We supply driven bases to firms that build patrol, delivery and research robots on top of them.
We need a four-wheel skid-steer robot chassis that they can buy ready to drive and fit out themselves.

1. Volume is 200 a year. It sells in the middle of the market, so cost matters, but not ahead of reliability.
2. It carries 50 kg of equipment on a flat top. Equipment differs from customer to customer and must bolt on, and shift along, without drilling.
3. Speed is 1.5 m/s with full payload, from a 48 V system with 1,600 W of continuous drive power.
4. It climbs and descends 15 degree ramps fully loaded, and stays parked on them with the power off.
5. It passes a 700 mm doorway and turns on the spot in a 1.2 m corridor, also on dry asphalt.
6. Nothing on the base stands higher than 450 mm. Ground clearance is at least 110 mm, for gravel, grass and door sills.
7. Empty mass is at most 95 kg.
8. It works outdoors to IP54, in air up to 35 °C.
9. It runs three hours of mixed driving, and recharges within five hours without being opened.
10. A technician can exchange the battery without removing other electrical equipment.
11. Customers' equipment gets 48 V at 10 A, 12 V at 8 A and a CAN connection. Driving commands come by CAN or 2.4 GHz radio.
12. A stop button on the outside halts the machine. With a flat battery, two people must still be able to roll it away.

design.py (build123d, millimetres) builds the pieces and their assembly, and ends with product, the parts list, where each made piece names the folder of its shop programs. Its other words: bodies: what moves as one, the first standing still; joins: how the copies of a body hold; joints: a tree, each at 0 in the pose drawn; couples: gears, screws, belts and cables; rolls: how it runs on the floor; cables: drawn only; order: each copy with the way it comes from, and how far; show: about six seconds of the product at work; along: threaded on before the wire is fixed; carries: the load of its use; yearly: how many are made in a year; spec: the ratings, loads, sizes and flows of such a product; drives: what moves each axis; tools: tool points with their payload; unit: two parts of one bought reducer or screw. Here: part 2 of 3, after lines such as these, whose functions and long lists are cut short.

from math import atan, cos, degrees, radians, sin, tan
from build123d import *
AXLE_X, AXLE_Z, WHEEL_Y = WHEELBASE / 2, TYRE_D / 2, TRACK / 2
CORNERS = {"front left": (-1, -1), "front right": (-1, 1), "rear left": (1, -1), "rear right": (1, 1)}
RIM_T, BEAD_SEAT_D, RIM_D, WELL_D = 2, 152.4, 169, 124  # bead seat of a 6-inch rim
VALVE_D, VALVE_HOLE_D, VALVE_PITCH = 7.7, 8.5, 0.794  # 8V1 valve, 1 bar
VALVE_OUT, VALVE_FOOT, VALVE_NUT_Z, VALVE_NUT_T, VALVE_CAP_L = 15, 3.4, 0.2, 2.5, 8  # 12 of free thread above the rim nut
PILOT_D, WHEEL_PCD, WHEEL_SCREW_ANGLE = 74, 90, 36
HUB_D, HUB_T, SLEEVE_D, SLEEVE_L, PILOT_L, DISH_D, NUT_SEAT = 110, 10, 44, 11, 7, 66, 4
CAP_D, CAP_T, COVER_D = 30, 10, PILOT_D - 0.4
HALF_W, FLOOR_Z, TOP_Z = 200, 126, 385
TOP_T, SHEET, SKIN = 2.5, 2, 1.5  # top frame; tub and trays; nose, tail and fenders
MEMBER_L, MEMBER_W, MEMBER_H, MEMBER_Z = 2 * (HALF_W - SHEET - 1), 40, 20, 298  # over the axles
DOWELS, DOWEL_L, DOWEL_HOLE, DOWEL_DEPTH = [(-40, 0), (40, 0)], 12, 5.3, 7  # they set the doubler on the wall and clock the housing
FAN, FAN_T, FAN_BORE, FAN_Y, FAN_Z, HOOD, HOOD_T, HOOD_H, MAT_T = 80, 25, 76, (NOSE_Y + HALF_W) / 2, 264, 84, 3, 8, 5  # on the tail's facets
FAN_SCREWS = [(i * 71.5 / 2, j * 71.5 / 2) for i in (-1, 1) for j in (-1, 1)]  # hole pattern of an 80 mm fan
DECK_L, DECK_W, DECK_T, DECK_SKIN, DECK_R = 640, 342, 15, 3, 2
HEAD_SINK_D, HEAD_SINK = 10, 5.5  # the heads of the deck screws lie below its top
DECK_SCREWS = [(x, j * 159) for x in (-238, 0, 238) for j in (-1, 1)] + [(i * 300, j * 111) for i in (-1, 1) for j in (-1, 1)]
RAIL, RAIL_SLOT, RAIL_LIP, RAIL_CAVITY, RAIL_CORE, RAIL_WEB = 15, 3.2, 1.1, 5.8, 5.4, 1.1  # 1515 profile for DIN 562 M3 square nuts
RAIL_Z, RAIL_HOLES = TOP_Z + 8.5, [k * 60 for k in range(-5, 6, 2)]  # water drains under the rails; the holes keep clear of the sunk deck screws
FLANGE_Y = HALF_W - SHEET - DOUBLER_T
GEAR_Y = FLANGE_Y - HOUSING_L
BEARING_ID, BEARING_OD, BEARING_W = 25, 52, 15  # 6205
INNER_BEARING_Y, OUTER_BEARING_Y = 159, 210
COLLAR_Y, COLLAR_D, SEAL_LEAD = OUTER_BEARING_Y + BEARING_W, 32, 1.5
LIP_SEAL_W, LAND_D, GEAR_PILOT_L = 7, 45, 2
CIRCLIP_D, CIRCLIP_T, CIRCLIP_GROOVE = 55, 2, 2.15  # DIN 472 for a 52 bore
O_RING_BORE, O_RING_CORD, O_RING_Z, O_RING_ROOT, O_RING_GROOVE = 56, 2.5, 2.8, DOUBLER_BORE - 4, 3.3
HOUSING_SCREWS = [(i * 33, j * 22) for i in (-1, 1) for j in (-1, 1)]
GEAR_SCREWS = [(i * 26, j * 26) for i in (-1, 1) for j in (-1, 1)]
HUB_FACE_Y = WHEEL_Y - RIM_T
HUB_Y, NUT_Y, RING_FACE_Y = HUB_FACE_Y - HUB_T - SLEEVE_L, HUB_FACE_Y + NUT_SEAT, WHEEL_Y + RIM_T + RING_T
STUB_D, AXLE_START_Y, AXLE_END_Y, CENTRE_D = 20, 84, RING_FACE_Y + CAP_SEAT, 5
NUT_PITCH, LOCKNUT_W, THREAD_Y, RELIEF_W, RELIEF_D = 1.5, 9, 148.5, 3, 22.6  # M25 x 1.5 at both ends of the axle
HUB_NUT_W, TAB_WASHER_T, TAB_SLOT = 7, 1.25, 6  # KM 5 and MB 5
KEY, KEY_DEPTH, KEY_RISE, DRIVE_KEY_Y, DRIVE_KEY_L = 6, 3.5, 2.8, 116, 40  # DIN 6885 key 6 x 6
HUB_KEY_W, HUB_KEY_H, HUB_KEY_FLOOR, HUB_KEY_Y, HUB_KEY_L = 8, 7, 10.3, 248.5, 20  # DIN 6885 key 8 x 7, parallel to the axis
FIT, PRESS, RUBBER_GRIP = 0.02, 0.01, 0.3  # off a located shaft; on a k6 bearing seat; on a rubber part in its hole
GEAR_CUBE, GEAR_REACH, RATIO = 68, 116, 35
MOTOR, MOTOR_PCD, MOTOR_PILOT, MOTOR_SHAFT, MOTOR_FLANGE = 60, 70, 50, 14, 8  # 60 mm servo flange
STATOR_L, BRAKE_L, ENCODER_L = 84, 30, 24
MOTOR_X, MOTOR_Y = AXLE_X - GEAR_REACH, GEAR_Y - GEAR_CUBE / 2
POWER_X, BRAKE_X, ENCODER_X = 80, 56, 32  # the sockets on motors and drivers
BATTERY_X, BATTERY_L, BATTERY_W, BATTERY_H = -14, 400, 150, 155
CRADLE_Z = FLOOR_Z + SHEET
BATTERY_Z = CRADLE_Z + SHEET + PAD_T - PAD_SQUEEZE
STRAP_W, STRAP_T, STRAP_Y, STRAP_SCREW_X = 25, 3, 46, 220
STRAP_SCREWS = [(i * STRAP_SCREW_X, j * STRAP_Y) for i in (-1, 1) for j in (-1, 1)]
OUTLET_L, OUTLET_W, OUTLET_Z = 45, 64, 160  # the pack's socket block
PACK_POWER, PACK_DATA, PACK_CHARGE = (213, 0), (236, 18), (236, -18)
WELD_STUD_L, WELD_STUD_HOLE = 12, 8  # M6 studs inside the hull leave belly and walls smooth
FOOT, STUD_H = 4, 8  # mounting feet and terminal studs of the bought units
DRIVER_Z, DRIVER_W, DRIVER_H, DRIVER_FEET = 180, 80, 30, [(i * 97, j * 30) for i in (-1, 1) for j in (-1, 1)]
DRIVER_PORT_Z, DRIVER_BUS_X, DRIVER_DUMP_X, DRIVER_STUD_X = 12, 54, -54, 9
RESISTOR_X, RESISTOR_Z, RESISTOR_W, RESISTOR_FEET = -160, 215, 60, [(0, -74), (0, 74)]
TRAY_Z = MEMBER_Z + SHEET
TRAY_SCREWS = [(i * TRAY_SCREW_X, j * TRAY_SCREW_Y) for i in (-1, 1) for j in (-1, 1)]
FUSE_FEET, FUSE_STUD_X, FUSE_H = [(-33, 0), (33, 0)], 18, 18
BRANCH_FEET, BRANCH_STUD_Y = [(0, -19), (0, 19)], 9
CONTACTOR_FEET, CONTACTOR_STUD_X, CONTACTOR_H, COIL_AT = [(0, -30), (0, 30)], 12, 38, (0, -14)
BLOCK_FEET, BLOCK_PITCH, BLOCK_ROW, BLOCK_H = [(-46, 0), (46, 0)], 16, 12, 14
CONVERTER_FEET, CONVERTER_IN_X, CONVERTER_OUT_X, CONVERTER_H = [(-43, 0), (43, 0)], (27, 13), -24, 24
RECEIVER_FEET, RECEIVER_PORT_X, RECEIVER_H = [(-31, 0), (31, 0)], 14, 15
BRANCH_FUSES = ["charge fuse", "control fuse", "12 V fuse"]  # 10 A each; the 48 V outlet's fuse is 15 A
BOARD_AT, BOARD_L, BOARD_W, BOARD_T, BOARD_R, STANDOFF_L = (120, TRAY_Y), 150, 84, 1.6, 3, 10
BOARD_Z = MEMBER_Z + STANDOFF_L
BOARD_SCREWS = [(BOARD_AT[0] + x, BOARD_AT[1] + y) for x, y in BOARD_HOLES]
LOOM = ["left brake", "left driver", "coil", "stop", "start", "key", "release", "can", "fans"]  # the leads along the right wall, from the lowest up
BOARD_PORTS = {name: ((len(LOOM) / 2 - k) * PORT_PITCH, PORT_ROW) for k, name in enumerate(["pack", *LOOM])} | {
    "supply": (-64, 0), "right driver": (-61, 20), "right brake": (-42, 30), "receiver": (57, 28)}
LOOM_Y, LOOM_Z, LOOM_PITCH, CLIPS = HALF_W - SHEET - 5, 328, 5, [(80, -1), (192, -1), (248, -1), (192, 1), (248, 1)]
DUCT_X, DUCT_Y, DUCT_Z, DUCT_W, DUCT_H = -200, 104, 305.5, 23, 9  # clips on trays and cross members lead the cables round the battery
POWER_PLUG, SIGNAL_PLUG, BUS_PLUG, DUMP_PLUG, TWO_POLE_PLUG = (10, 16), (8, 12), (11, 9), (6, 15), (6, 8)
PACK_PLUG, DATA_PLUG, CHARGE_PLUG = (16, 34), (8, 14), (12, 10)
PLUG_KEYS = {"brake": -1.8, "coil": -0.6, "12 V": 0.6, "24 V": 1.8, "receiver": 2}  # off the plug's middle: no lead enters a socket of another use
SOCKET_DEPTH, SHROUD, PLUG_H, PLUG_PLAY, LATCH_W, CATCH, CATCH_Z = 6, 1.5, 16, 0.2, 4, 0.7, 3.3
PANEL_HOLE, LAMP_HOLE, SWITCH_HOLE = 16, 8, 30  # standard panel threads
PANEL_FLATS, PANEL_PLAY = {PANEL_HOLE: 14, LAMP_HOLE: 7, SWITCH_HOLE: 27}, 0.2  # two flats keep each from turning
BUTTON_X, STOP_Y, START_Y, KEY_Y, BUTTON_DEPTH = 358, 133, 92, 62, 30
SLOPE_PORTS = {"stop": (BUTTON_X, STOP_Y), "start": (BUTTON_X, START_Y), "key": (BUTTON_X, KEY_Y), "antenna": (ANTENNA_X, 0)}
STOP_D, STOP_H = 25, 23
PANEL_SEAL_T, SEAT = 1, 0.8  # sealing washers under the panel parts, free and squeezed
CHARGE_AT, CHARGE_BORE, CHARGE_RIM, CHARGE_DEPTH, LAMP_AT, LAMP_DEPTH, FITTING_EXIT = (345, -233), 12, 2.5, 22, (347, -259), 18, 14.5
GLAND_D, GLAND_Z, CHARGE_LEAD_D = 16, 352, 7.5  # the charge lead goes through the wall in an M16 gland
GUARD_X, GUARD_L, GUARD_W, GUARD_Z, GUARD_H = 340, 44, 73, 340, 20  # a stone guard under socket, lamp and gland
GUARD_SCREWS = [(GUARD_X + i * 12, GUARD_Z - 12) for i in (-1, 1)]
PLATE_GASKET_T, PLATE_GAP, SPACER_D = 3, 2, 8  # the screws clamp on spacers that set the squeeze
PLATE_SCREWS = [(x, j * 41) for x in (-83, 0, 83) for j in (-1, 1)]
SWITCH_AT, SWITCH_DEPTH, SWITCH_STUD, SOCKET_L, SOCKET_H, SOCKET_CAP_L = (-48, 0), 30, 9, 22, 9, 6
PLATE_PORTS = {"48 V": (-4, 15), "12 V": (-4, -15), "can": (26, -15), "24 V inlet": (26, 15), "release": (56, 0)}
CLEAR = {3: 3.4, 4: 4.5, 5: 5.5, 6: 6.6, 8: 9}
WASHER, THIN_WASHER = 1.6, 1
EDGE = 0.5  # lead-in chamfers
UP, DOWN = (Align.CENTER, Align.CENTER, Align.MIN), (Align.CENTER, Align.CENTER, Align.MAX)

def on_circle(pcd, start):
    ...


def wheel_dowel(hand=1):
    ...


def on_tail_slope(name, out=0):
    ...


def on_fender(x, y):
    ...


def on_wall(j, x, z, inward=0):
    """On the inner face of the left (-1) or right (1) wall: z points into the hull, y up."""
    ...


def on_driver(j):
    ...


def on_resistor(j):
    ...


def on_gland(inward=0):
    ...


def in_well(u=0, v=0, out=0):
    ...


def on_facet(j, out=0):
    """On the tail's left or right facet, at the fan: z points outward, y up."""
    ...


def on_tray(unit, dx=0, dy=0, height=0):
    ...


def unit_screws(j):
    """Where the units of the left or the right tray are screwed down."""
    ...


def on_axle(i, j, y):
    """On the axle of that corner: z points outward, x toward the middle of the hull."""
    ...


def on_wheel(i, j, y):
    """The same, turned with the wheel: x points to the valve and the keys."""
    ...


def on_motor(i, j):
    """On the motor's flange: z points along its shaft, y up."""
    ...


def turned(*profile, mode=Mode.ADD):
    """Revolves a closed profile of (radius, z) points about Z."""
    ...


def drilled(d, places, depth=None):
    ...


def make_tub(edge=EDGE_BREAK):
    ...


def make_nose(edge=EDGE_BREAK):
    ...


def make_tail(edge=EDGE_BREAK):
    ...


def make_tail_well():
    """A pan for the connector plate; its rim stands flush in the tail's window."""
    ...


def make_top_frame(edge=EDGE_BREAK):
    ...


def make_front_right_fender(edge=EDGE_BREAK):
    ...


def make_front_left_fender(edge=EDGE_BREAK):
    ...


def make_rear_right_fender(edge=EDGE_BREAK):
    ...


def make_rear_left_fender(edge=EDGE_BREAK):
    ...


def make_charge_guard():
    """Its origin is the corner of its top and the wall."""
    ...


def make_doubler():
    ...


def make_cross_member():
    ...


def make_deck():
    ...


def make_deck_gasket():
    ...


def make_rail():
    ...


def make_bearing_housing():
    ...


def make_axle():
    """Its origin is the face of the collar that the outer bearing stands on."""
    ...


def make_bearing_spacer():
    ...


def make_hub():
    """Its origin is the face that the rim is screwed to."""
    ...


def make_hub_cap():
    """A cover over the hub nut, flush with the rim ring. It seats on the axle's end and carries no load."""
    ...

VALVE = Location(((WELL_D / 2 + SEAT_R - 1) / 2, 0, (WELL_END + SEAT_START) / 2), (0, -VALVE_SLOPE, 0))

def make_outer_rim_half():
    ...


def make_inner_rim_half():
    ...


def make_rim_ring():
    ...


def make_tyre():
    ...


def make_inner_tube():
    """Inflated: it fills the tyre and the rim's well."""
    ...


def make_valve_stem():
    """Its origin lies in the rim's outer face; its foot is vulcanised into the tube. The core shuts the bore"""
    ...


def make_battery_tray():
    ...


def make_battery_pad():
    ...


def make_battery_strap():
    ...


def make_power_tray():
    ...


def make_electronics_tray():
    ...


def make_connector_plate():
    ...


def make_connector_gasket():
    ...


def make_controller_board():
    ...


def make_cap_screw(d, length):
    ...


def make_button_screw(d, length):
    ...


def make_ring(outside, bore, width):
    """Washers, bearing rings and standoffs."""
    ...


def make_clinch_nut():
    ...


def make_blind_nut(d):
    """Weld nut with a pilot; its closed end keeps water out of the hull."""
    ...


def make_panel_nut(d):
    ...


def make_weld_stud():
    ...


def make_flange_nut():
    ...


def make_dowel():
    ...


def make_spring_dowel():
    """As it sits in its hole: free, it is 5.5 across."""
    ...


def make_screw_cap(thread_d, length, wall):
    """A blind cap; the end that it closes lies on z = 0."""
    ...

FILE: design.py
def slotted_nut(width):
    turned((BEARING_ID / 2, 0), (16, 0), (19, -3), (19, -width), (BEARING_ID / 2, -width))
    with PolarLocations(19, 4):
        Box(4, 5, width, align=DOWN, mode=Mode.SUBTRACT)


def make_locknut():
    with BuildPart() as nut:
        slotted_nut(LOCKNUT_W)
        with BuildSketch(Plane.YZ.rotated((0, 0, 45)).offset(16)):  # socket of its grub screw
            with Locations((0, 3 - LOCKNUT_W)):
                RegularPolygon(1.25, 6, major_radius=False)
        extrude(amount=4, mode=Mode.SUBTRACT)
    return nut.part


def make_hub_nut():
    with BuildPart() as nut:
        slotted_nut(HUB_NUT_W)
    return nut.part


def make_tab_washer():
    """Its inner tab lies in the axle's slot, and one outer tab is bent up into the nut."""
    tab, bore, bent = 4.6, BEARING_ID / 2 + 0.1, 17.2
    with BuildPart() as washer:
        with BuildSketch():
            Circle(16)
            with PolarLocations(18, 12, 360 / 13, 360 * 12 / 13):
                Rectangle(6, tab)
            Rectangle(bent + TAB_WASHER_T, tab, align=(Align.MIN, Align.CENTER))
            Circle(bore, mode=Mode.SUBTRACT)
            with Locations((HUB_KEY_FLOOR + 0.2, 0)):
                Rectangle(3, 5, align=(Align.MIN, Align.CENTER))
        extrude(amount=TAB_WASHER_T)
        with Locations((bent, 0)):
            Box(TAB_WASHER_T, tab, HUB_NUT_W - 1, align=(Align.MIN, Align.CENTER, Align.MIN))
    return washer.part


def make_circlip():
    with BuildPart() as clip:
        with BuildSketch():
            Circle(CIRCLIP_D / 2)
            with Locations((1, 0)):
                Circle(CIRCLIP_D / 2 - 3.7, mode=Mode.SUBTRACT)
            with Locations((CIRCLIP_D / 2, 0)):
                Rectangle(12, 14, mode=Mode.SUBTRACT)
        extrude(amount=CIRCLIP_T)
    return clip.part


def make_lip_seal():
    case, lip = (BEARING_OD + RUBBER_GRIP) / 2, COLLAR_D / 2
    with BuildPart() as seal:
        turned((case, 0), (case, LIP_SEAL_W), (lip + 0.5, LIP_SEAL_W), (lip + 1, 4), (lip, 2), (lip + 0.5, 1), (lip + 2, 1), (lip + 2.5, LIP_SEAL_W - 1.5), (case - 1.8, LIP_SEAL_W - 1.5), (case - 1.8, 0))
    return seal.part


def make_o_ring():
    with BuildPart() as ring:
        Torus((O_RING_BORE + O_RING_CORD) / 2, O_RING_CORD / 2)
    return ring.part


def make_key(length, width, height):
    with BuildPart() as key:
        with BuildSketch(Plane.YZ):
            SlotOverall(length, width, rotation=90)
        extrude(amount=height)
    return key.part


def make_gland():
    with BuildPart() as gland:
        with BuildSketch():
            RegularPolygon(9.5, 6, major_radius=False)
        extrude(amount=3.5)
        turned((0, -8), (GLAND_D / 2, -8), (GLAND_D / 2, 3.5), (7.6, 3.5), (7.6, 5.5), (10.6, 5.5), (10.6, 19), (7.6, 25), (0, 25))
        Hole(CHARGE_LEAD_D / 2)
    return gland.part


def make_cable_clip(span, height):
    """Its bridge opens to take the cables, and is drawn shut"""
    with BuildPart() as clip:
        Box(16, span + 9, 2, align=UP)
        Box(8, span + 4, height + 3.5, align=UP)
        with Locations((0, 0, 2)):
            Box(10, span, height, align=UP, mode=Mode.SUBTRACT)
    return clip.part


def make_fan():
    """Its flange lies on z = 0. The impeller is drawn fast to the frame"""
    with BuildPart() as fan:
        with BuildSketch():
            RectangleRounded(FAN, FAN, 4)
            Circle(FAN_BORE / 2, mode=Mode.SUBTRACT)
        extrude(amount=-FAN_T)
        Cylinder(16, FAN_T - 2, align=DOWN)
        for turn in (45, 135):
            Box(FAN, 3, 3, rotation=(0, 0, turn), align=DOWN)
        with Locations((0, 0, -FAN_T / 2 - 1)):
            with PolarLocations(25, 7):
                Box(22, 20, 1.2, rotation=(40, 0, 0))
        drilled(4, FAN_SCREWS)
    return fan.part


def make_vent_hood():
    """Its louvres fall outward."""
    with BuildPart() as louvres:
        with Locations(*[(0, 8 * k, HOOD_H) for k in range(-4, 4)]):
            Box(HOOD, 4, 3 * HOOD_H, rotation=(40, 0, 0))
        Cylinder(FAN_BORE / 2 - 4, 3 * HOOD_H, mode=Mode.INTERSECT)
    with BuildPart() as hood:
        with BuildSketch():
            RectangleRounded(HOOD, HOOD, 6)
        extrude(amount=HOOD_T)
        turned((0, HOOD_T), (HOOD / 2 - 1, HOOD_T), (FAN_BORE / 2 - 2, HOOD_H), (0, HOOD_H))
        Cylinder(FAN_BORE / 2, MAT_T - SKIN, align=UP, mode=Mode.SUBTRACT)
        add(louvres.part, mode=Mode.SUBTRACT)
        drilled(CLEAR[4], FAN_SCREWS)
    return hood.part


def make_filter_mat():
    with BuildPart() as mat:
        Cylinder(FAN_BORE / 2, MAT_T, align=UP)
    return mat.part


# ---- Bought: gearbox and motor

MOTOR_SCREWS = on_circle(MOTOR_PCD, 45)
GEAR_INPUT = Plane((GEAR_REACH, 0, -GEAR_CUBE / 2), x_dir=(0, 1, 0), z_dir=(-1, 0, 0))


def make_gearbox():
    """Its origin is the output face; the planetary stages and the motor flange lie toward +x."""
    with BuildPart() as case:
        Box(GEAR_CUBE, GEAR_CUBE, GEAR_CUBE, align=DOWN)
        chamfer(case.edges().filter_by(Axis.Z), 2)
        Cylinder((LAND_D - FIT) / 2, GEAR_PILOT_L, align=UP)
        with BuildSketch(GEAR_INPUT):
            RectangleRounded(MOTOR, MOTOR, 4)
        extrude(amount=34)
        with Locations(GEAR_INPUT):
            Cylinder(MOTOR / 2, GEAR_REACH - GEAR_CUBE / 2, align=UP)
            for d, depth in ((MOTOR_PILOT, 4), (32, 34), (14.1, GEAR_REACH - 20)):
                Cylinder(d / 2, depth, align=UP, mode=Mode.SUBTRACT)
        with Locations(*[GEAR_INPUT.location * Pos(p) for p in MOTOR_SCREWS]):
            Cylinder(2.5, 12, align=UP, mode=Mode.SUBTRACT)
        with Locations((0, 0, -GEAR_CUBE / 2)):
            Cylinder(28.5, 40, mode=Mode.SUBTRACT)
        with Locations((0, 0, -GEAR_CUBE)):
            Cylinder(21, 3, align=DOWN)  # cover over the hollow shaft's free end
        drilled(35.1, [(0, 0)], GEAR_CUBE + 1)
        drilled(CLEAR[6], GEAR_SCREWS)
    return case.part


def make_gearbox_output():
    middle = -GEAR_CUBE / 2
    with BuildPart() as output:
        turned((STUB_D / 2, -GEAR_CUBE), (17.5, -GEAR_CUBE), (17.5, middle - 19.9), (27.5, middle - 19.9), (27.5, middle - 9.5), (19, middle - 6.5), (17.5, middle - 6.5),
               (17.5, middle + 14), (21, middle + 14), (21, middle + 19.9), (17.5, middle + 19.9), (17.5, 0), (STUB_D / 2 + EDGE, 0), (STUB_D / 2, -EDGE))
        Box(STUB_D / 2 + KEY_RISE, KEY, GEAR_CUBE, align=(Align.MIN, Align.CENTER, Align.MAX), mode=Mode.SUBTRACT)
    return output.part


def make_gearbox_input():
    """Clamping hub, sun shaft and bevel pinion, on the motor's axis."""
    with BuildPart() as pinion:
        turned((MOTOR_SHAFT / 2 + EDGE, 6), (14, 6), (14, 33.9), (7, 33.9), (7, GEAR_REACH - 27.4), (8.5, GEAR_REACH - 27.4), (5.8, GEAR_REACH - 19), (0, GEAR_REACH - 19), (0, 31),
               (MOTOR_SHAFT / 2, 31), (MOTOR_SHAFT / 2, 6 + EDGE))
        Box(5, MOTOR_SHAFT / 2 + 2.3, 31, align=(Align.CENTER, Align.MIN, Align.MIN), mode=Mode.SUBTRACT)
    return pinion.part


def socket(size, *places, key=0):
    """A shroud with a keyed mouth and a catch, standing on each place."""
    with Locations(*places):
        Box(size[0] + 2 * SHROUD, size[1] + 2 * SHROUD, SOCKET_DEPTH, align=UP)
        with Locations((0, -size[1] / 2 - SHROUD, CATCH_Z)):
            Box(LATCH_W, 2 * CATCH, 1.5, align=UP)
        Box(*size, SOCKET_DEPTH, align=UP, mode=Mode.SUBTRACT)
        with Locations((key, size[1] / 2)):
            Box(2, 1.6, SOCKET_DEPTH, align=UP, mode=Mode.SUBTRACT)


def make_plug(size, key=0):
    """With a key rib, and a thumb latch that hooks under the socket's catch."""
    body, barb, arm = (size[1] - PLUG_PLAY) / 2, size[1] / 2 + SHROUD + 0.1, size[1] / 2 + SHROUD + CATCH + 0.1
    latch = [(body, 11), (arm, 11), (arm, CATCH_Z - 0.1), (barb, CATCH_Z - 0.1), (barb, CATCH_Z - 0.7), (arm, 1), (arm + 1, 1), (arm + 1, PLUG_H), (arm, PLUG_H), (arm, 12.5), (body, 12.5)]
    with BuildPart() as plug:
        Box(size[0] - PLUG_PLAY, 2 * body, PLUG_H, align=UP)
        chamfer(plug.edges().group_by(Axis.Z)[0], EDGE)
        with Locations((key, body)):
            Box(2 - PLUG_PLAY, 1.6, SOCKET_DEPTH + 2, align=UP)
        with BuildSketch(Plane.YZ):
            Polygon(*[(-y, z) for y, z in latch], align=None)
        extrude(amount=LATCH_W / 2, both=True)
    return plug.part


def motor_case(start, length):
    """Square case, its corners relieved for the flange screws."""
    with BuildSketch(Plane.XY.offset(-start)) as section:
        Rectangle(MOTOR, MOTOR)
        with Locations(*[(x * 1.2, y * 1.2) for x, y in MOTOR_SCREWS]):
            RectangleRounded(20, 20, 5, mode=Mode.SUBTRACT)
    extrude(section.sketch, -length)


def motor_socket(x):
    return Location(Plane((0, MOTOR / 2, x - MOTOR_X), x_dir=(0, 0, 1), z_dir=(0, 1, 0)))


def make_motor_stator():
    with BuildPart() as stator:
        with BuildSketch():
            RectangleRounded(MOTOR, MOTOR, 4)
        extrude(amount=-MOTOR_FLANGE)
        motor_case(MOTOR_FLANGE, STATOR_L - MOTOR_FLANGE)
        Cylinder((MOTOR_PILOT - FIT) / 2, 3, align=UP)
        with Locations((0, 0, -14)):
            Cylinder(15.5, STATOR_L - 26, align=DOWN, mode=Mode.SUBTRACT)
        drilled(15.1, [(0, 0)])
        drilled(CLEAR[5], MOTOR_SCREWS)
        socket(POWER_PLUG, motor_socket(POWER_X))
    return stator.part


def make_motor_brake():
    with BuildPart() as brake:
        motor_case(STATOR_L, BRAKE_L)
        with Locations((0, 0, -STATOR_L)):
            Cylinder(22, 6, align=DOWN, mode=Mode.SUBTRACT)
        drilled(12, [(0, 0, -STATOR_L)], BRAKE_L)
        socket(TWO_POLE_PLUG, motor_socket(BRAKE_X), key=PLUG_KEYS["brake"])
    return brake.part


def make_motor_encoder():
    with BuildPart() as encoder:
        motor_case(STATOR_L + BRAKE_L, ENCODER_L)
        with Locations((0, 0, -STATOR_L - BRAKE_L)):
            Cylinder(20, 14, align=DOWN, mode=Mode.SUBTRACT)
        socket(SIGNAL_PLUG, motor_socket(ENCODER_X))
    return encoder.part


def make_motor_rotor():
    """Keyed shaft, magnet drum, brake disc and encoder disc."""
    brake, encoder = -STATOR_L - 1, -STATOR_L - BRAKE_L - 6
    with BuildPart() as rotor:
        turned((0, 30), (MOTOR_SHAFT / 2 - EDGE, 30), (MOTOR_SHAFT / 2, 30 - EDGE), (MOTOR_SHAFT / 2, 4), (7.5, 4), (7.5, -14.1), (15, -14.1), (15, 12.1 - STATOR_L), (7.5, 12.1 - STATOR_L),
               (7.5, brake), (21, brake), (21, brake - 4), (5, brake - 4), (5, encoder), (17, encoder), (17, encoder - 1.5), (0, encoder - 1.5))
        with Locations((0, 0, 8)):
            Box(5, MOTOR_SHAFT / 2 + 2, 20, align=(Align.CENTER, Align.MIN, Align.MIN))
    return rotor.part


# ---- Bought: electrics. Buttons, key and main switch are drawn at rest, without their travel

def feet(places, length, width, hole=CLEAR[4]):
    """A unit's base plate, with its screw holes."""
    with BuildSketch() as base:
        RectangleRounded(length, width, 3)
        with Locations(*places):
            Circle(hole / 2, mode=Mode.SUBTRACT)
    extrude(base.sketch, FOOT)


def studs(d, z, *places):
    with Locations(*[(x, y, z) for x, y in places]):
        Cylinder(d / 2, STUD_H, align=UP)
        Cylinder(d / 2 + 2, STUD_H / 2, align=UP)


def make_battery():
    with BuildPart() as pack:
        Box(BATTERY_L, BATTERY_W, BATTERY_H, align=UP)
        fillet(pack.edges(), 4)
        with Locations(((BATTERY_L + OUTLET_L) / 2, 0, OUTLET_Z)):
            Box(OUTLET_L, OUTLET_W, 30, align=DOWN)
        with Locations(*[(i * (BATTERY_L / 2 - 45), 0, BATTERY_H) for i in (-1, 1)]):
            Box(30, 64, 20, align=DOWN, mode=Mode.SUBTRACT)
            Box(10, 64, 6, align=DOWN)
        for size, at in ((PACK_PLUG, PACK_POWER), (DATA_PLUG, PACK_DATA), (CHARGE_PLUG, PACK_CHARGE)):
            socket(size, (*at, OUTLET_Z))
    return pack.part


def driver_port(x):
    """On the driver's upper edge."""
    return Location(Plane((x, DRIVER_W / 2, DRIVER_PORT_Z), x_dir=(1, 0, 0), z_dir=(0, 1, 0)))


def make_servo_driver():
    with BuildPart() as driver:
        feet(DRIVER_FEET, 212, DRIVER_W, WELD_STUD_HOLE)
        Box(176, DRIVER_W, DRIVER_H, align=UP)
        with Locations(*[(0, 8 * k, DRIVER_H) for k in range(-4, 5)]):
            Box(176, 5, 6, align=DOWN, mode=Mode.SUBTRACT)
        socket(POWER_PLUG, *[driver_port(i * POWER_X) for i in (-1, 1)])
        socket(SIGNAL_PLUG, *[driver_port(i * ENCODER_X) for i in (-1, 1)])
        socket(BUS_PLUG, driver_port(DRIVER_BUS_X))
        socket(DUMP_PLUG, driver_port(DRIVER_DUMP_X))
        with Locations(driver_port(0)):
            studs(5, 0, (-DRIVER_STUD_X, 0), (DRIVER_STUD_X, 0))
            Box(2, 16, STUD_H + 4, align=UP)
    return driver.part


def make_brake_resistor():
    with BuildPart() as resistor:
        feet(RESISTOR_FEET, RESISTOR_W, 165, WELD_STUD_HOLE)
        Box(RESISTOR_W, 130, DRIVER_H, align=UP)
        with Locations(*[(8 * k, 0, DRIVER_H) for k in range(-3, 4)]):
            Box(4, 130, 3, align=DOWN, mode=Mode.SUBTRACT)
    return resistor.part


def make_fuse_holder():
    with BuildPart() as holder:
        feet(FUSE_FEET, 80, 24)
        Box(54, 24, FUSE_H, align=UP)
        Box(16, 12, FUSE_H + 7, align=UP)
        studs(6, FUSE_H, (-FUSE_STUD_X, 0), (FUSE_STUD_X, 0))
    return holder.part


def make_branch_fuse():
    with BuildPart() as holder:
        feet(BRANCH_FEET, 16, 48)
        Box(16, 28, FUSE_H, align=UP)
        Box(14, 6, FUSE_H + 7, align=UP)
        studs(4, FUSE_H, (0, -BRANCH_STUD_Y), (0, BRANCH_STUD_Y))
    return holder.part


def make_contactor():
    with BuildPart() as contactor:
        feet(CONTACTOR_FEET, 20, 72)
        Cylinder(22, CONTACTOR_H, align=UP)
        Box(2, 14, CONTACTOR_H + STUD_H, align=UP)
        studs(6, CONTACTOR_H, (-CONTACTOR_STUD_X, 0), (CONTACTOR_STUD_X, 0))
        socket(TWO_POLE_PLUG, (*COIL_AT, CONTACTOR_H), key=PLUG_KEYS["coil"])
    return contactor.part


def make_distribution_block():
    with BuildPart() as block:
        feet(BLOCK_FEET, 104, 44)
        Box(82, 44, BLOCK_H, align=UP)
        Box(82, 3, BLOCK_H + STUD_H, align=UP)
        studs(5, BLOCK_H, *[(k * BLOCK_PITCH, j * BLOCK_ROW) for k in range(-2, 3) for j in (-1, 1)])
    return block.part


def make_converter(unit):
    with BuildPart() as converter:
        feet(CONVERTER_FEET, 98, 54)
        Box(74, 54, CONVERTER_H, align=UP)
        with Locations(*[(0, j * y, CONVERTER_H) for j in (-1, 1) for y in (10, 16, 22)]):
            Box(74, 3, 8, align=DOWN, mode=Mode.SUBTRACT)
        studs(4, CONVERTER_H, *[(x, 0) for x in CONVERTER_IN_X])
        socket(TWO_POLE_PLUG, (CONVERTER_OUT_X, 0, CONVERTER_H), key=PLUG_KEYS[unit])
    return converter.part


def make_receiver():
    with BuildPart() as receiver:
        feet(RECEIVER_FEET, 74, 32)
        Box(50, 32, RECEIVER_H, align=UP)
        socket(SIGNAL_PLUG, (-RECEIVER_PORT_X, 0, RECEIVER_H), key=PLUG_KEYS["receiver"])
        studs(4, RECEIVER_H, (RECEIVER_PORT_X, 0))
    return receiver.part


def panel_body(d, depth):
    """Threaded neck with two flats, and contact block, below the panel."""
    turned((0, 0), (d / 2, 0), (d / 2, -10), (d / 2 - 0.7, -11), (d / 2 - 0.7, -depth), (0, -depth))
    Box(2 * d, PANEL_FLATS[d], depth, align=DOWN, mode=Mode.INTERSECT)


def make_stop_switch():
    with BuildPart() as switch:
        panel_body(PANEL_HOLE, BUTTON_DEPTH)
        turned((5, 0), (10.5, 0), (10.5, 5), (8.5, 8), (5, 8))
    return switch.part


def make_stop_button():
    with BuildPart() as button:
        Cylinder(5, STOP_H, align=UP)
        with Locations((0, 0, STOP_H)):
            Cylinder(STOP_D / 2, 11, align=DOWN)
        fillet(button.edges().group_by(Axis.Z)[-1], 2)
    return button.part


def make_key_switch():
    with BuildPart() as switch:
        panel_body(PANEL_HOLE, BUTTON_DEPTH)
        turned((0, 0), (9.5, 0), (9.5, 3), (8, 4), (8, 14), (7, 15), (0, 15))
        with Locations((0, 0, 15)):
            Box(8, 1.6, 12, align=DOWN, mode=Mode.SUBTRACT)
    return switch.part


def make_start_button():
    with BuildPart() as button:
        panel_body(PANEL_HOLE, BUTTON_DEPTH)
        turned((0, 0), (9.5, 0), (9.5, 7), (8.5, 8), (6.5, 8), (6.5, 10.5), (6, 11), (0, 11))
    return button.part


def make_charge_socket():
    with BuildPart() as inlet:
        panel_body(PANEL_HOLE, CHARGE_DEPTH)
        turned((0, 0), (12.5, 0), (12.5, CHARGE_RIM - EDGE), (12, CHARGE_RIM), (0, CHARGE_RIM))
        with Locations((0, 0, CHARGE_RIM)):
            Cylinder(CHARGE_BORE / 2, 10, align=DOWN, mode=Mode.SUBTRACT)
        with Locations((0, 0, CHARGE_RIM - 10)):
            with PolarLocations(3.5, 3):
                Cylinder(0.8, 6, align=UP)
    return inlet.part


def make_charge_cap():
    """A hollow rubber bung with a sealing rib, and a tab to lift it by."""
    bore, rib, lip = CHARGE_BORE / 2, CHARGE_BORE / 2 + 0.5, CHARGE_BORE / 2 + 1
    with BuildPart() as cap:
        turned((0, 0), (bore - 2, 0), (bore - 2, -3.5), (bore - EDGE, -3.5), (rib, -2.5), (rib, -1.5), (bore, -1), (bore, 0), (lip, 0), (lip, 0.8), (0, 0.8))
        Box(lip + 3, 5, 0.8, align=(Align.MIN, Align.CENTER, Align.MIN))
    return cap.part


def make_charge_lamp():
    with BuildPart() as lamp:
        panel_body(LAMP_HOLE, LAMP_DEPTH)
        turned((0, 0), (7, 0), (7, 0.6), (6, 1), (0, 1))
    return lamp.part


def make_main_switch():
    with BuildPart() as switch:
        panel_body(SWITCH_HOLE, SWITCH_DEPTH)
        turned((0, 0), (21, 0), (21, 5), (18, 8), (0, 8))
        Box(8, 34, 20, align=UP)
        with Locations(*[(i * SWITCH_STUD, 0, -SWITCH_DEPTH) for i in (-1, 1)]):
            Cylinder(3, STUD_H, align=DOWN)
    return switch.part


def socket_shell():
    panel_body(PANEL_HOLE, SOCKET_L)
    turned((6.5, 0), (10, 0), (10, 2), (PANEL_HOLE / 2, 2), (PANEL_HOLE / 2, SOCKET_H), (6.5, SOCKET_H))


def make_panel_socket(poles):
    """An outlet: its female contacts lie deep in a keyed insulator."""
    with BuildPart() as outlet:
        socket_shell()
        Cylinder(5.5, SOCKET_H - 1, align=UP)
        with Locations((0, 5.5)):
            Box(2, 1.6, SOCKET_H, align=UP, mode=Mode.SUBTRACT)
        with PolarLocations(3, poles):
            Cylinder(0.9, SOCKET_H, align=UP, mode=Mode.SUBTRACT)
    return outlet.part


def make_release_inlet():
    """Its pins are dead: a diode lets current in only."""
    with BuildPart() as inlet:
        socket_shell()
        with PolarLocations(3, 2):
            Cylinder(0.8, 6, align=UP)
    return inlet.part


def make_antenna():
    with BuildPart() as antenna:
        panel_body(PANEL_HOLE, SOCKET_L)
        Cylinder(13, 14, align=UP)
        fillet(antenna.edges().group_by(Axis.Z)[-1], 5)
    return antenna.part


# ---- Assembly

FLIP = Rot(180, 0, 0)
PLATE_OUT = PLATE_GAP + SHEET
PORTS = {name: in_well(*at, PLATE_OUT + SEAT) for name, at in PLATE_PORTS.items()}
CAPPED = ["48 V", "12 V", "can", "24 V inlet"]
MAIN_SWITCH = in_well(*SWITCH_AT, PLATE_OUT + SEAT)
ON_PACK = Pos(BATTERY_X, 0, BATTERY_Z + OUTLET_Z)
WALL_STUDS = [place * Pos(p) for j in (-1, 1) for place, holes in ((on_driver(j), DRIVER_FEET), (on_resistor(j), RESISTOR_FEET)) for p in holes]
UNIT_SCREWS = unit_screws(-1) + unit_screws(1)
CLIP_Z = LOOM_Z + (len(LOOM) - 1) * LOOM_PITCH / 2
DUCT_CLIPS = [Pos(DUCT_X, j * DUCT_Y, TRAY_Z) for j in (-1, 1)] + [Location((i * AXLE_X, 0, MEMBER_Z), (0, 0, 90)) for i in (-1, 1)]

if __name__ == "__main__":
    corners = list(CORNERS.values())
    doubler, member, rail, strap, pad = make_doubler(), make_cross_member(), make_rail(), make_battery_strap(), make_battery_pad()
    housing, axle, spacer, hub, cap = make_bearing_housing(), make_axle(), make_bearing_spacer(), make_hub(), make_hub_cap()
    outer_half, inner_half, rim_ring, tyre, tube = make_outer_rim_half(), make_inner_rim_half(), make_rim_ring(), make_tyre(), make_inner_tube()
    outer_race, inner_race = make_ring(BEARING_OD, 34.2, BEARING_W), make_ring(33.6, BEARING_ID, BEARING_W)
    locknut, circlip, lip_seal, o_ring = make_locknut(), make_circlip(), make_lip_seal(), make_o_ring()
    drive_key, hub_key = make_key(DRIVE_KEY_L, KEY, KEY), make_key(HUB_KEY_L, HUB_KEY_W, HUB_KEY_H)
    hub_nut, tab_washer, dowel, wheel_pin = make_hub_nut(), make_tab_washer(), make_dowel(), make_spring_dowel()
    valve, valve_nut, valve_cap = make_valve_stem(), make_ring(11, VALVE_D, VALVE_NUT_T), make_screw_cap(VALVE_D, VALVE_CAP_L, 1)
    gearbox, gear_output, gear_input = make_gearbox(), make_gearbox_output(), make_gearbox_input()
    stator, brake, encoder, rotor = make_motor_stator(), make_motor_brake(), make_motor_encoder(), make_motor_rotor()
    m8x25, m6x80, m6x12 = make_cap_screw(8, 25), make_cap_screw(6, 80), make_cap_screw(6, 12)
    m5x20, m5x16, m5x10, m4x10, m3x6 = make_cap_screw(5, 20), make_cap_screw(5, 16), make_cap_screw(5, 10), make_cap_screw(4, 10), make_cap_screw(3, 6)
    rail_screw, plate_screw, washer, standoff = make_button_screw(3, 6), make_button_screw(4, 10), make_ring(16, 8.4, WASHER), make_ring(4.2, 3, STANDOFF_L)
    clinch4, panel_nut = make_clinch_nut(), make_panel_nut(PANEL_HOLE)
    bonded_washer, tray_washer, plate_spacer = make_ring(16, 8.7, THIN_WASHER), make_ring(10, 5.3, THIN_WASHER), make_ring(SPACER_D, 4.3, PLATE_GAP)
    blind4, blind5, weld_stud, flange_nut = make_blind_nut(4), make_blind_nut(5), make_weld_stud(), make_flange_nut()
    clip, duct_clip = make_cable_clip(len(LOOM) * LOOM_PITCH + 1, 6), make_cable_clip(DUCT_W, DUCT_H)
    panel_seal, socket_cap, push_button = make_ring(PANEL_HOLE + 3, PANEL_HOLE, PANEL_SEAL_T), make_screw_cap(PANEL_HOLE, SOCKET_CAP_L, 1.5), make_start_button()
    fan, hood, mat, fan_screw, guard_screw = make_fan(), make_vent_hood(), make_filter_mat(), make_button_screw(4, 16), make_button_screw(4, 8)
    driver, resistor, branch_fuse = make_servo_driver(), make_brake_resistor(), make_branch_fuse()
    power_plug, signal_plug, bus_plug, dump_plug = (make_plug(size) for size in (POWER_PLUG, SIGNAL_PLUG, BUS_PLUG, DUMP_PLUG))
    brake_plug = make_plug(TWO_POLE_PLUG, PLUG_KEYS["brake"])
    assembly = Compound(children=[
        Location() * make_tub(),  # Tub-1
        Rot(0, 0, 180) * make_nose(),  # Nose-1
        Location() * make_tail(),  # Tail-1
        in_well() * make_tail_well(),  # Tail well-1
        Location() * make_top_frame(),  # Top frame-1
        Location() * make_front_left_fender(),  # Front left fender-1
        Location() * make_front_right_fender(),  # Front right fender-1
        Location() * make_rear_left_fender(),  # Rear left fender-1
        Location() * make_rear_right_fender(),  # Rear right fender-1
        *[on_wall(j, i * AXLE_X, AXLE_Z) * doubler for i, j in corners],  # Doubler
        *[on_wall(j, i * AXLE_X, AXLE_Z, -SHEET) * Pos(p) * dowel for i, j in corners for p in DOWELS],  # Doubler dowel
        *[Location(Plane((i * AXLE_X, 0, MEMBER_Z), x_dir=(0, i, 0), z_dir=(0, 0, -1))) * member for i in (-1, 1)],  # Cross member
        *[Pos(x, y, TOP_Z - TOP_T) * FLIP * blind5 for x, y in DECK_SCREWS],  # Deck nut
        *[Pos(x, y, MEMBER_Z - SHEET) * FLIP * blind5 for x, y in TRAY_SCREWS],  # Tray nut
        *[in_well(u, v, -SKIN) * FLIP * blind4 for u, v in PLATE_SCREWS],  # Tail nut
        *[on_wall(-1, x, z) * blind4 for x, z in GUARD_SCREWS],  # Guard nut
        *[Pos(BATTERY_X + x, y, CRADLE_Z) * weld_stud for x, y in STRAP_SCREWS],  # Floor stud
        *[place * weld_stud for place in WALL_STUDS],  # Wall stud
        Pos(0, 0, TOP_Z) * make_deck(),  # Deck-1
        Pos(0, 0, TOP_Z) * make_deck_gasket(),  # Deck gasket-1
        *[Pos(x, y, TOP_Z + DECK_T - HEAD_SINK) * m5x20 for x, y in DECK_SCREWS],  # Deck screw
        *[Pos(0, j * (DECK_W + RAIL) / 2, RAIL_Z) * rail for j in (-1, 1)],  # Rail
        *[Location((x, j * (DECK_W / 2 + RAIL_LIP), RAIL_Z), (-90 * j, 0, 0)) * rail_screw for j in (-1, 1) for x in RAIL_HOLES],  # Rail screw
        *[on_axle(i, j, FLANGE_Y) * housing for i, j in corners],  # Bearing housing
        *[on_axle(i, j, FLANGE_Y + O_RING_Z) * o_ring for i, j in corners],  # Housing O-ring
        *[on_axle(i, j, COLLAR_Y + CIRCLIP_GROOVE) * lip_seal for i, j in corners],  # Lip seal
        *[on_axle(i, j, y) * outer_race for i, j in corners for y in (OUTER_BEARING_Y, INNER_BEARING_Y)],  # Bearing outer ring
        *[on_axle(i, j, y) * inner_race for i, j in corners for y in (OUTER_BEARING_Y, INNER_BEARING_Y)],  # Bearing inner ring
        *[on_axle(i, j, COLLAR_Y) * circlip for i, j in corners],  # Circlip
        *[on_wheel(i, j, COLLAR_Y) * axle for i, j in corners],  # Axle
        *[on_wheel(i, j, INNER_BEARING_Y + BEARING_W) * spacer for i, j in corners],  # Bearing spacer
        *[on_wheel(i, j, INNER_BEARING_Y) * locknut for i, j in corners],  # Locknut
        *[on_wheel(i, j, DRIVE_KEY_Y) * Pos(STUB_D / 2 - KEY_DEPTH) * drive_key for i, j in corners],  # Drive key
        *[on_axle(i, j, GEAR_Y) * gearbox for i, j in corners],  # Gearbox
        *[on_wheel(i, j, GEAR_Y) * gear_output for i, j in corners],  # Gearbox output
        *[on_motor(i, j) * gear_input for i, j in corners],  # Gearbox input
        *[on_axle(i, j, GEAR_Y - GEAR_CUBE) * Pos(p) * FLIP * m6x80 for i, j in corners for p in GEAR_SCREWS],  # Gearbox screw
        *[on_motor(i, j) * stator for i, j in corners],  # Motor stator
        *[on_motor(i, j) * rotor for i, j in corners],  # Motor rotor
        *[on_motor(i, j) * brake for i, j in corners],  # Motor brake
        *[on_motor(i, j) * encoder for i, j in corners],  # Motor encoder

        *[on_motor(i, j) * Pos(x, y, -MOTOR_FLANGE) * FLIP * m5x16 for i, j in corners for x, y in MOTOR_SCREWS],  # Motor screw
        *[on_axle(i, j, HALF_W) * Pos(p) * bonded_washer for i, j in corners for p in HOUSING_SCREWS],  # Housing washer
        *[on_axle(i, j, HALF_W + THIN_WASHER) * Pos(p) * m8x25 for i, j in corners for p in HOUSING_SCREWS],  # Housing screw
        *[on_wheel(i, j, HUB_KEY_Y) * Pos(HUB_KEY_FLOOR) * hub_key for i, j in corners],  # Hub key
        *[on_wheel(i, j, HUB_FACE_Y) * hub for i, j in corners],  # Hub
        *[on_wheel(i, j, HUB_FACE_Y - HUB_T) * Pos(wheel_dowel()) * wheel_pin for i, j in corners],  # Wheel dowel
        *[on_wheel(i, j, NUT_Y) * tab_washer for i, j in corners],  # Tab washer
        *[on_wheel(i, j, NUT_Y + TAB_WASHER_T) * FLIP * hub_nut for i, j in corners],  # Hub nut
        *[on_wheel(i, j, RING_FACE_Y) * cap for i, j in corners],  # Hub cap
        *[on_wheel(i, j, RING_FACE_Y + CAP_T) * m5x20 for i, j in corners],  # Cap screw
        *[on_wheel(i, j, WHEEL_Y) * tyre for i, j in corners],  # Tyre
        *[on_wheel(i, j, WHEEL_Y) * tube for i, j in corners],  # Inner tube
        *[on_wheel(i, j, WHEEL_Y) * VALVE * valve for i, j in corners],  # Valve stem
        *[on_wheel(i, j, WHEEL_Y) * VALVE * Pos(0, 0, VALVE_NUT_Z) * valve_nut for i, j in corners],  # Valve nut
        *[on_wheel(i, j, WHEEL_Y) * VALVE * Pos(0, 0, VALVE_OUT) * valve_cap for i, j in corners],  # Valve cap
        *[on_wheel(i, j, WHEEL_Y) * outer_half for i, j in corners],  # Outer rim half
        *[on_wheel(i, j, WHEEL_Y) * FLIP * inner_half for i, j in corners],  # Inner rim half
        *[on_wheel(i, j, WHEEL_Y + RIM_T) * rim_ring for i, j in corners],  # Rim ring
        *[on_wheel(i, j, HUB_FACE_Y) * Pos(p) * FLIP * m6x12 for i, j in corners for p in on_circle(WHEEL_PCD, 0)],  # Rim screw
        *[on_wheel(i, j, RING_FACE_Y) * Pos(p) * washer for i, j in corners for p in on_circle(WHEEL_PCD, WHEEL_SCREW_ANGLE)],  # Wheel washer
        *[on_wheel(i, j, RING_FACE_Y + WASHER) * Pos(p) * m8x25 for i, j in corners for p in on_circle(WHEEL_PCD, WHEEL_SCREW_ANGLE)],  # Wheel screw
        Pos(BATTERY_X, 0, CRADLE_Z) * make_battery_tray(),  # Battery tray-1
        *[Pos(BATTERY_X, j * STRAP_Y, CRADLE_Z + SHEET) * pad for j in (-1, 1)],  # Battery pad
        Pos(BATTERY_X, 0, BATTERY_Z) * make_battery(),  # Battery-1
        *[Pos(BATTERY_X, j * STRAP_Y, CRADLE_Z + SHEET) * strap for j in (-1, 1)],  # Battery strap
        *[Pos(BATTERY_X + x, y, CRADLE_Z + SHEET + STRAP_T) * flange_nut for x, y in STRAP_SCREWS],  # Floor nut
        *[on_driver(j) * driver for j in (-1, 1)],  # Servo driver
        *[on_resistor(j) * resistor for j in (-1, 1)],  # Brake resistor
        *[place * Pos(0, 0, FOOT) * flange_nut for place in WALL_STUDS],  # Wall nut
        *[on_facet(j, -SKIN) * fan for j in (-1, 1)],  # Fan
        *[on_facet(j, -SKIN) * mat for j in (-1, 1)],  # Filter mat
        *[on_facet(j) * hood for j in (-1, 1)],  # Vent hood
        *[on_facet(j, HOOD_T) * Pos(p) * fan_screw for j in (-1, 1) for p in FAN_SCREWS],  # Fan screw
        Pos(0, 0, TRAY_Z) * make_power_tray(),  # Power tray-1
        Pos(0, 0, TRAY_Z) * make_electronics_tray(),  # Electronics tray-1
        *[Pos(x, y, TRAY_Z) * tray_washer for x, y in TRAY_SCREWS],  # Tray washer
        *[Pos(x, y, TRAY_Z + THIN_WASHER) * m5x10 for x, y in TRAY_SCREWS],  # Tray screw
        *[Pos(x, y, MEMBER_Z) * FLIP * clinch4 for x, y in UNIT_SCREWS],  # Unit nut
        *[Pos(x, y, TRAY_Z + FOOT) * m4x10 for x, y in UNIT_SCREWS],  # Unit screw
        on_tray("main fuse") * make_fuse_holder(),  # Fuse holder-1
        *[on_tray(unit) * branch_fuse for unit in BRANCH_FUSES],  # Branch fuse holder
        on_tray("48 V fuse") * branch_fuse,  # Payload fuse holder-1
        on_tray("contactor") * make_contactor(),  # Contactor-1
        on_tray("block") * make_distribution_block(),  # Distribution block-1
        on_tray("12 V") * make_converter("12 V"),  # Converter-1
        on_tray("24 V") * make_converter("24 V"),  # Control converter-1
        on_tray("receiver") * make_receiver(),  # Radio receiver-1
        *[Pos(x, y, MEMBER_Z) * standoff for x, y in BOARD_SCREWS],  # Standoff
        Pos(*BOARD_AT, BOARD_Z) * make_controller_board(),  # Controller board-1
        *[Pos(x, y, BOARD_Z + BOARD_T) * m3x6 for x, y in BOARD_SCREWS],  # Board screw
        *[on_motor(i, j) * motor_socket(POWER_X) * power_plug for i, j in corners],  # Motor plug
        *[on_motor(i, j) * motor_socket(BRAKE_X) * brake_plug for i, j in corners],  # Brake plug
        *[on_motor(i, j) * motor_socket(ENCODER_X) * signal_plug for i, j in corners],  # Encoder plug
        *[on_driver(j) * driver_port(i * j * POWER_X) * power_plug for i, j in corners],  # Driver power plug
        *[on_driver(j) * driver_port(i * j * ENCODER_X) * signal_plug for i, j in corners],  # Driver signal plug
        *[on_driver(j) * driver_port(DRIVER_BUS_X) * bus_plug for j in (-1, 1)],  # Driver bus plug
        *[on_driver(j) * driver_port(DRIVER_DUMP_X) * dump_plug for j in (-1, 1)],  # Resistor plug
        on_tray("receiver", -RECEIVER_PORT_X, 0, RECEIVER_H) * make_plug(SIGNAL_PLUG, PLUG_KEYS["receiver"]),  # Receiver plug-1
        on_tray("12 V", CONVERTER_OUT_X, 0, CONVERTER_H) * make_plug(TWO_POLE_PLUG, PLUG_KEYS["12 V"]),  # Converter plug-1
        on_tray("24 V", CONVERTER_OUT_X, 0, CONVERTER_H) * make_plug(TWO_POLE_PLUG, PLUG_KEYS["24 V"]),  # Control plug-1
        on_tray("contactor", *COIL_AT, CONTACTOR_H) * make_plug(TWO_POLE_PLUG, PLUG_KEYS["coil"]),  # Coil plug-1
        ON_PACK * Pos(PACK_POWER) * make_plug(PACK_PLUG),  # Battery plug-1
        ON_PACK * Pos(PACK_DATA) * make_plug(DATA_PLUG),  # Battery service plug-1
        ON_PACK * Pos(PACK_CHARGE) * make_plug(CHARGE_PLUG),  # Battery charge plug-1
        *[on_wall(j, x, CLIP_Z) * clip for x, j in CLIPS],  # Cable clip
        *[place * duct_clip for place in DUCT_CLIPS],  # Duct clip
        on_gland() * make_ring(GLAND_D + 5, GLAND_D, PANEL_SEAL_T),  # Gland seal-1
        on_gland(SEAT) * make_gland(),  # Cable gland-1
        on_gland(-SHEET) * panel_nut,  # Gland nut-1
        *[on_tail_slope(name) * panel_seal for name in SLOPE_PORTS],  # Button seal
        on_tail_slope("stop", SEAT) * make_stop_switch(),  # Stop switch-1
        on_tail_slope("stop", SEAT) * make_stop_button(),  # Stop button-1
        on_tail_slope("start", SEAT) * push_button,  # Start button-1
        on_tail_slope("key", SEAT) * make_key_switch(),  # Key switch-1
        on_tail_slope("antenna", SEAT) * make_antenna(),  # Antenna-1
        *[on_tail_slope(name, -TOP_T) * panel_nut for name in SLOPE_PORTS],  # Button nut
        on_fender(*CHARGE_AT) * make_charge_socket(),  # Charge socket-1
        on_fender(*CHARGE_AT) * Pos(0, 0, CHARGE_RIM) * make_charge_cap(),  # Charge cap-1
        on_fender(*LAMP_AT) * make_charge_lamp(),  # Charge lamp-1
        on_fender(*CHARGE_AT) * Pos(0, 0, -SKIN) * panel_nut,  # Charge socket nut-1
        on_fender(*LAMP_AT) * Pos(0, 0, -SKIN) * make_panel_nut(LAMP_HOLE),  # Lamp nut-1
        Pos(GUARD_X, -HALF_W, GUARD_Z) * make_charge_guard(),  # Charge guard-1
        *[on_wall(-1, x, z, -SHEET - SKIN) * FLIP * guard_screw for x, z in GUARD_SCREWS],  # Guard screw
        in_well() * make_connector_gasket(),  # Connector gasket-1
        *[in_well(u, v) * plate_spacer for u, v in PLATE_SCREWS],  # Plate spacer
        in_well(out=PLATE_GAP) * make_connector_plate(),  # Connector plate-1
        *[in_well(u, v, PLATE_OUT) * plate_screw for u, v in PLATE_SCREWS],  # Plate screw
        in_well(*SWITCH_AT, PLATE_OUT) * make_ring(SWITCH_HOLE + 8, SWITCH_HOLE, PANEL_SEAL_T),  # Main switch seal-1
        MAIN_SWITCH * make_main_switch(),  # Main switch-1
        in_well(*SWITCH_AT, PLATE_GAP) * make_panel_nut(SWITCH_HOLE),  # Main switch nut-1
        *[in_well(*at, PLATE_OUT) * panel_seal for at in PLATE_PORTS.values()],  # Socket seal
        PORTS["48 V"] * make_panel_socket(2),  # Payload 48 V socket-1
        PORTS["12 V"] * make_panel_socket(3),  # Payload 12 V socket-1
        PORTS["can"] * make_panel_socket(4),  # CAN socket-1
        PORTS["24 V inlet"] * make_release_inlet(),  # Release inlet-1
        PORTS["release"] * push_button,  # Release button-1
        *[in_well(*at, PLATE_GAP) * panel_nut for at in PLATE_PORTS.values()],  # Socket nut
        *[PORTS[name] * Pos(0, 0, SOCKET_H) * socket_cap for name in CAPPED],  # Socket cap
    ])


# ---- Wiring
# Supply rails
#   48 V, 60 A: pack (15 cells, 54.6 V full) > 60 A fuse > main switch > contactor > distribution block, in 16 mm2: 53 A at rated load, 83 A at peak
#   48 V, 35 A at peak: distribution block > each of two servo drivers, in 10 mm2
#   48 V, 10 A: distribution block > 15 A fuse > payload socket, 2.5 mm2
#   24 V, 5 A: contactor's input > 10 A fuse > control converter > controller board (3 A fuse, key switch) > brakes, contactor coil and fans, 1.8 A in all
#   12 V, 8 A: distribution block > 10 A fuse > converter > payload socket; both payload sockets are dead once key or stop button opens the contactor
#   5 V and 3.3 V, 0.2 A: regulators on the controller board > receiver, microcontroller and CAN transceiver
#   charging, 54.6 V 8 A: charge socket > 10 A fuse in the plus core > the pack's charge port, 3 x 1.5 mm2; the third core is the charger's 12 V pilot, which wakes the port and lights the lamp
# Loads and inputs
#   each motor (10 A rated, 17.5 A peak): one channel of its side's driver, by 4 x 1.5 mm2; each encoder: the same channel, by a screened 8-core cable
#   each driver: the controller's CAN bus and enable line; above 56.5 V its chopper switches a 4.7 ohm resistor in, 680 W at peak; the two bear the 340 W of a loaded 15 degree descent
#   each brake (24 V, 0.3 A): the board's brake switch, the front one looped from the rear one; each fan (24 V, 0.1 A): the board's fan output, the left looped from the right
#   release button: while it is held it feeds the four brakes directly, from the 24 V rail or, with a dead pack, from the release inlet
#   stop button: one closed contact in series with contactor coil, brake switch and both driver enables, the other to a controller input
#   start button, pack data and receiver: controller inputs; contactor coil: a controller output
# Single cores end in ring terminals under lock nuts and rubber boots, and the board's leads in JST plugs: each is drawn ending on its stud or pad
# All other leads have two cores or more, and the gland's insert closes onto its lead
# Not drawn: the leads' labels, and the loose 24 V, 2 Ah battery with its lead for the release inlet, which comes with each base

def cable(d, colour, *corners, radius=0):
    """A cable through these corners, each rounded to over three diameters."""
    points, radius = [Vector(c) for c in corners], max(radius, 3.2 * d)
    ways = [(b - a).normalized() for a, b in zip(points, points[1:])]
    through = [(points[0], ways[0])]
    for corner, before, after in zip(points[1:], ways, ways[1:]):
        turn = radians(before.get_angle(after))
        lead = radius * tan(turn / 2)
        crown = corner + (after - before).normalized() * (radius / cos(turn / 2) - radius)
        through += [(corner - before * lead, before), (crown, (before + after).normalized()), (corner + after * lead, after)]
    through.append((points[-1], ways[-1]))
    return {"d": d, "finish": f"{colour} rubber", "through": [["chassis", [round(v, 2) for v in p], [round(v, 3) for v in way]] for p, way in through]}


def rise(start, z):
    return [start, (*start[:2], z)]


def arch(start, z, end):
    """Up from one terminal, across at height z and down onto the other."""
    return [*rise(start, z), *rise(end, z)[::-1]]


def above(place, height, dx=0, dy=0):
    return tuple((place * Pos(dx, dy, height)).position)


def behind(place, depth, lead, dx=0, dy=0):
    """Into the back of a panel part, along its axis."""
    return [above(place, -z, dx, dy) for z in (depth + lead, depth)]


def stud(unit, dx, dy, height):
    return above(on_tray(unit), height + STUD_H, dx, dy)


def plug_on(unit, dx, dy, height):
    return above(on_tray(unit), height + PLUG_H, dx, dy)


def bus(pole, k):
    return stud("block", k * BLOCK_PITCH, -pole * BLOCK_ROW, BLOCK_H)


def fuse_stud(unit, j):
    return stud(unit, 0, j * BRANCH_STUD_Y, FUSE_H)


def converter_stud(unit, pole):
    return stud(unit, CONVERTER_IN_X[pole < 0], 0, CONVERTER_H)


def motor_plug(i, j, x, dy=0):
    return i * x, j * (MOTOR_Y + dy), AXLE_Z + MOTOR / 2 + PLUG_H


def driver_plug(j, x):
    return above(on_driver(j) * driver_port(x), PLUG_H)


def driver_stud(j, pole):
    return above(on_driver(j) * driver_port(-pole * DRIVER_STUD_X), STUD_H)


def board_port(name):
    return BOARD_AT[0] + BOARD_PORTS[name][0], BOARD_AT[1] + BOARD_PORTS[name][1], BOARD_Z + BOARD_T


def lane(k):
    return LOOM_Z + k * LOOM_PITCH


def along_wall(j, k, start, x):
    """Up from a terminal to lane k, over to the left or the right wall, and along it as far as x."""
    return [*rise(start, lane(k)), (start[0], j * LOOM_Y, lane(k)), (x, j * LOOM_Y, lane(k))]


def loom(name, x):
    return along_wall(1, LOOM.index(name), board_port(name), x)


def round_tail(name, x):
    """From the board over the rear cross member to the left wall, and forward as far as x."""
    k = LOOM.index(name)
    cross = AXLE_X + 0.5 + 4.5 * k
    return [*loom(name, cross), *[(cross, j * DUCT_Y, DUCT_Z) for j in (1, -1)], (cross, -LOOM_Y, lane(k)), (x, -LOOM_Y, lane(k))]


def round_nose(outward, left_x, right_x):
    """From the power tray over the front cross member to the electronics tray, in the duct clips."""
    x, y = -AXLE_X - outward, DUCT_Y + outward
    return [(left_x, -y, DUCT_Z), (x, -y, DUCT_Z), (x, y, DUCT_Z), (right_x, y, DUCT_Z)]


def to_brakes(j, x, y):
    """Down between tray and wall, and in to the rear motor's brake."""
    return [(x, j * y, 250), *rise(motor_plug(1, j, BRAKE_X, -2), 250)[::-1]]


TRUNK, FEEDER, OUTLET, BRANCH, LEAD, DUCT_R = 8, 6.5, 3.5, 3, 3.5, 21  # diameters over 16, 10, 2.5 and 1.5 mm2 and of a thin lead; the bend of the cables in the duct
GAP_Y, RESISTOR_LEAD, FAN_LEAD = HALF_W - SHEET - DRIVER_PORT_Z, 53, (27, 35)  # between tray and wall; where the leads leave resistor and fan
pack_plus, pack_minus = (above(ON_PACK * Pos(PACK_POWER), PLUG_H, 0, j * 8) for j in (-1, 1))
fuse_in, fuse_out = (stud("main fuse", i * FUSE_STUD_X, 0, FUSE_H) for i in (-1, 1))
contactor_out, contactor_in = (stud("contactor", i * CONTACTOR_STUD_X, 0, CONTACTOR_H) for i in (-1, 1))
control_tap = stud("contactor", CONTACTOR_STUD_X, -5, CONTACTOR_H - STUD_H / 2)
charge_exit, lamp_feed = (above(on_fender(*CHARGE_AT), -FITTING_EXIT, 0, j * PANEL_FLATS[PANEL_HOLE] / 2) for j in (1, -1))
CABLES = [
    cable(TRUNK, "red", *arch(pack_plus, 356, fuse_in)),
    cable(TRUNK, "red", fuse_out, (268, -70, 326), *behind(MAIN_SWITCH, SWITCH_DEPTH + STUD_H, 30, SWITCH_STUD)),
    cable(TRUNK, "red", contactor_in, (180, -118, 346), (255, -115, 346), *behind(MAIN_SWITCH, SWITCH_DEPTH + STUD_H, 24, -SWITCH_STUD)),
    cable(TRUNK, "red", *arch(contactor_out, 373, bus(1, 2))),
    cable(TRUNK, "black", *arch(pack_minus, 352, bus(-1, 2))),
    *[cable(FEEDER, colour, *arch(bus(pole, k), 345, driver_stud(-1, pole))) for colour, pole, k in (("red", 1, 1), ("black", -1, 0))],
    *[cable(FEEDER, colour, *rise(bus(pole, -2), 345), (-80, -DUCT_Y - outward, 345), *round_nose(outward, -160, driver_stud(1, pole)[0]), *rise(driver_stud(1, pole), 326)[::-1], radius=DUCT_R)
      for colour, pole, outward in (("red", 1, 7.5), ("black", -1, 0.5))],
    cable(BRANCH, "red", control_tap, *rise(fuse_stud("control fuse", -1), control_tap[2])[::-1]),
    cable(BRANCH, "red", fuse_stud("control fuse", 1), (150, 9 - DUCT_Y, 326), *round_nose(-9, 80, -165), (-125, DUCT_Y - 9, 356), *rise(converter_stud("24 V", 1), 356)[::-1], radius=DUCT_R),
    cable(BRANCH, "black", bus(-1, -1), (-45, 5 - DUCT_Y, 322), *round_nose(-5, -110, -150), (-105, DUCT_Y - 5, 356), *rise(converter_stud("24 V", -1), 356)[::-1], radius=DUCT_R),
    cable(OUTLET, "red", *arch(bus(1, -1), 338, fuse_stud("48 V fuse", -1))),
    cable(BRANCH, "red", fuse_stud("48 V fuse", -1), fuse_stud("12 V fuse", -1)),
    cable(BRANCH, "red", *arch(fuse_stud("12 V fuse", 1), 345, converter_stud("12 V", 1))),
    cable(BRANCH, "black", *arch(bus(-1, -1), 358, converter_stud("12 V", -1))),
    cable(OUTLET, "black", *along_wall(-1, 6, bus(-1, 1), 304), (312, -60, 340), *behind(PORTS["48 V"], SOCKET_L, 32, 3)),
    cable(OUTLET, "red", *along_wall(-1, 7, fuse_stud("48 V fuse", 1), 311), (320, -60, 342), *behind(PORTS["48 V"], SOCKET_L, 20, -3)),
    cable(5.5, "black", *along_wall(-1, 8, plug_on("12 V", CONVERTER_OUT_X, 0, CONVERTER_H), 324), (328, -90, 366), (310, -4, 350), *behind(PORTS["12 V"], SOCKET_L, 57)),
    cable(5, "grey", *arch(plug_on("24 V", CONVERTER_OUT_X, 0, CONVERTER_H), 360, board_port("supply"))),
    *[cable(8, "orange", *arch(motor_plug(i, j, POWER_X), 265, driver_plug(j, i * j * POWER_X))) for i, j in CORNERS.values()],
    *[cable(5.5, "green", *arch(motor_plug(i, j, ENCODER_X), 260, driver_plug(j, i * j * ENCODER_X))) for i, j in CORNERS.values()],
    *[cable(5.5, "white", above(on_resistor(j), DRIVER_PORT_Z, RESISTOR_W / 2, RESISTOR_LEAD), *rise(driver_plug(j, DRIVER_DUMP_X), RESISTOR_Z + RESISTOR_LEAD)[::-1]) for j in (-1, 1)],
    cable(4, "grey", *arch(board_port("right driver"), 330, driver_plug(1, DRIVER_BUS_X))),
    cable(4, "grey", *round_tail("left driver", -DRIVER_BUS_X), *rise(driver_plug(-1, DRIVER_BUS_X), 270)[::-1]),
    cable(LEAD, "grey", *rise(board_port("right brake"), 330), (66, GAP_Y, 330), *to_brakes(1, 66, GAP_Y)),
    cable(LEAD, "grey", *round_tail("left brake", 44), *to_brakes(-1, 44, LOOM_Y)),
    *[cable(LEAD, "grey", *rise(motor_plug(1, j, BRAKE_X, 2), 228), *[(i * BRAKE_X, j * 148, 228) for i in (1, -1)], *rise(motor_plug(-1, j, BRAKE_X), 228)[::-1]) for j in (-1, 1)],
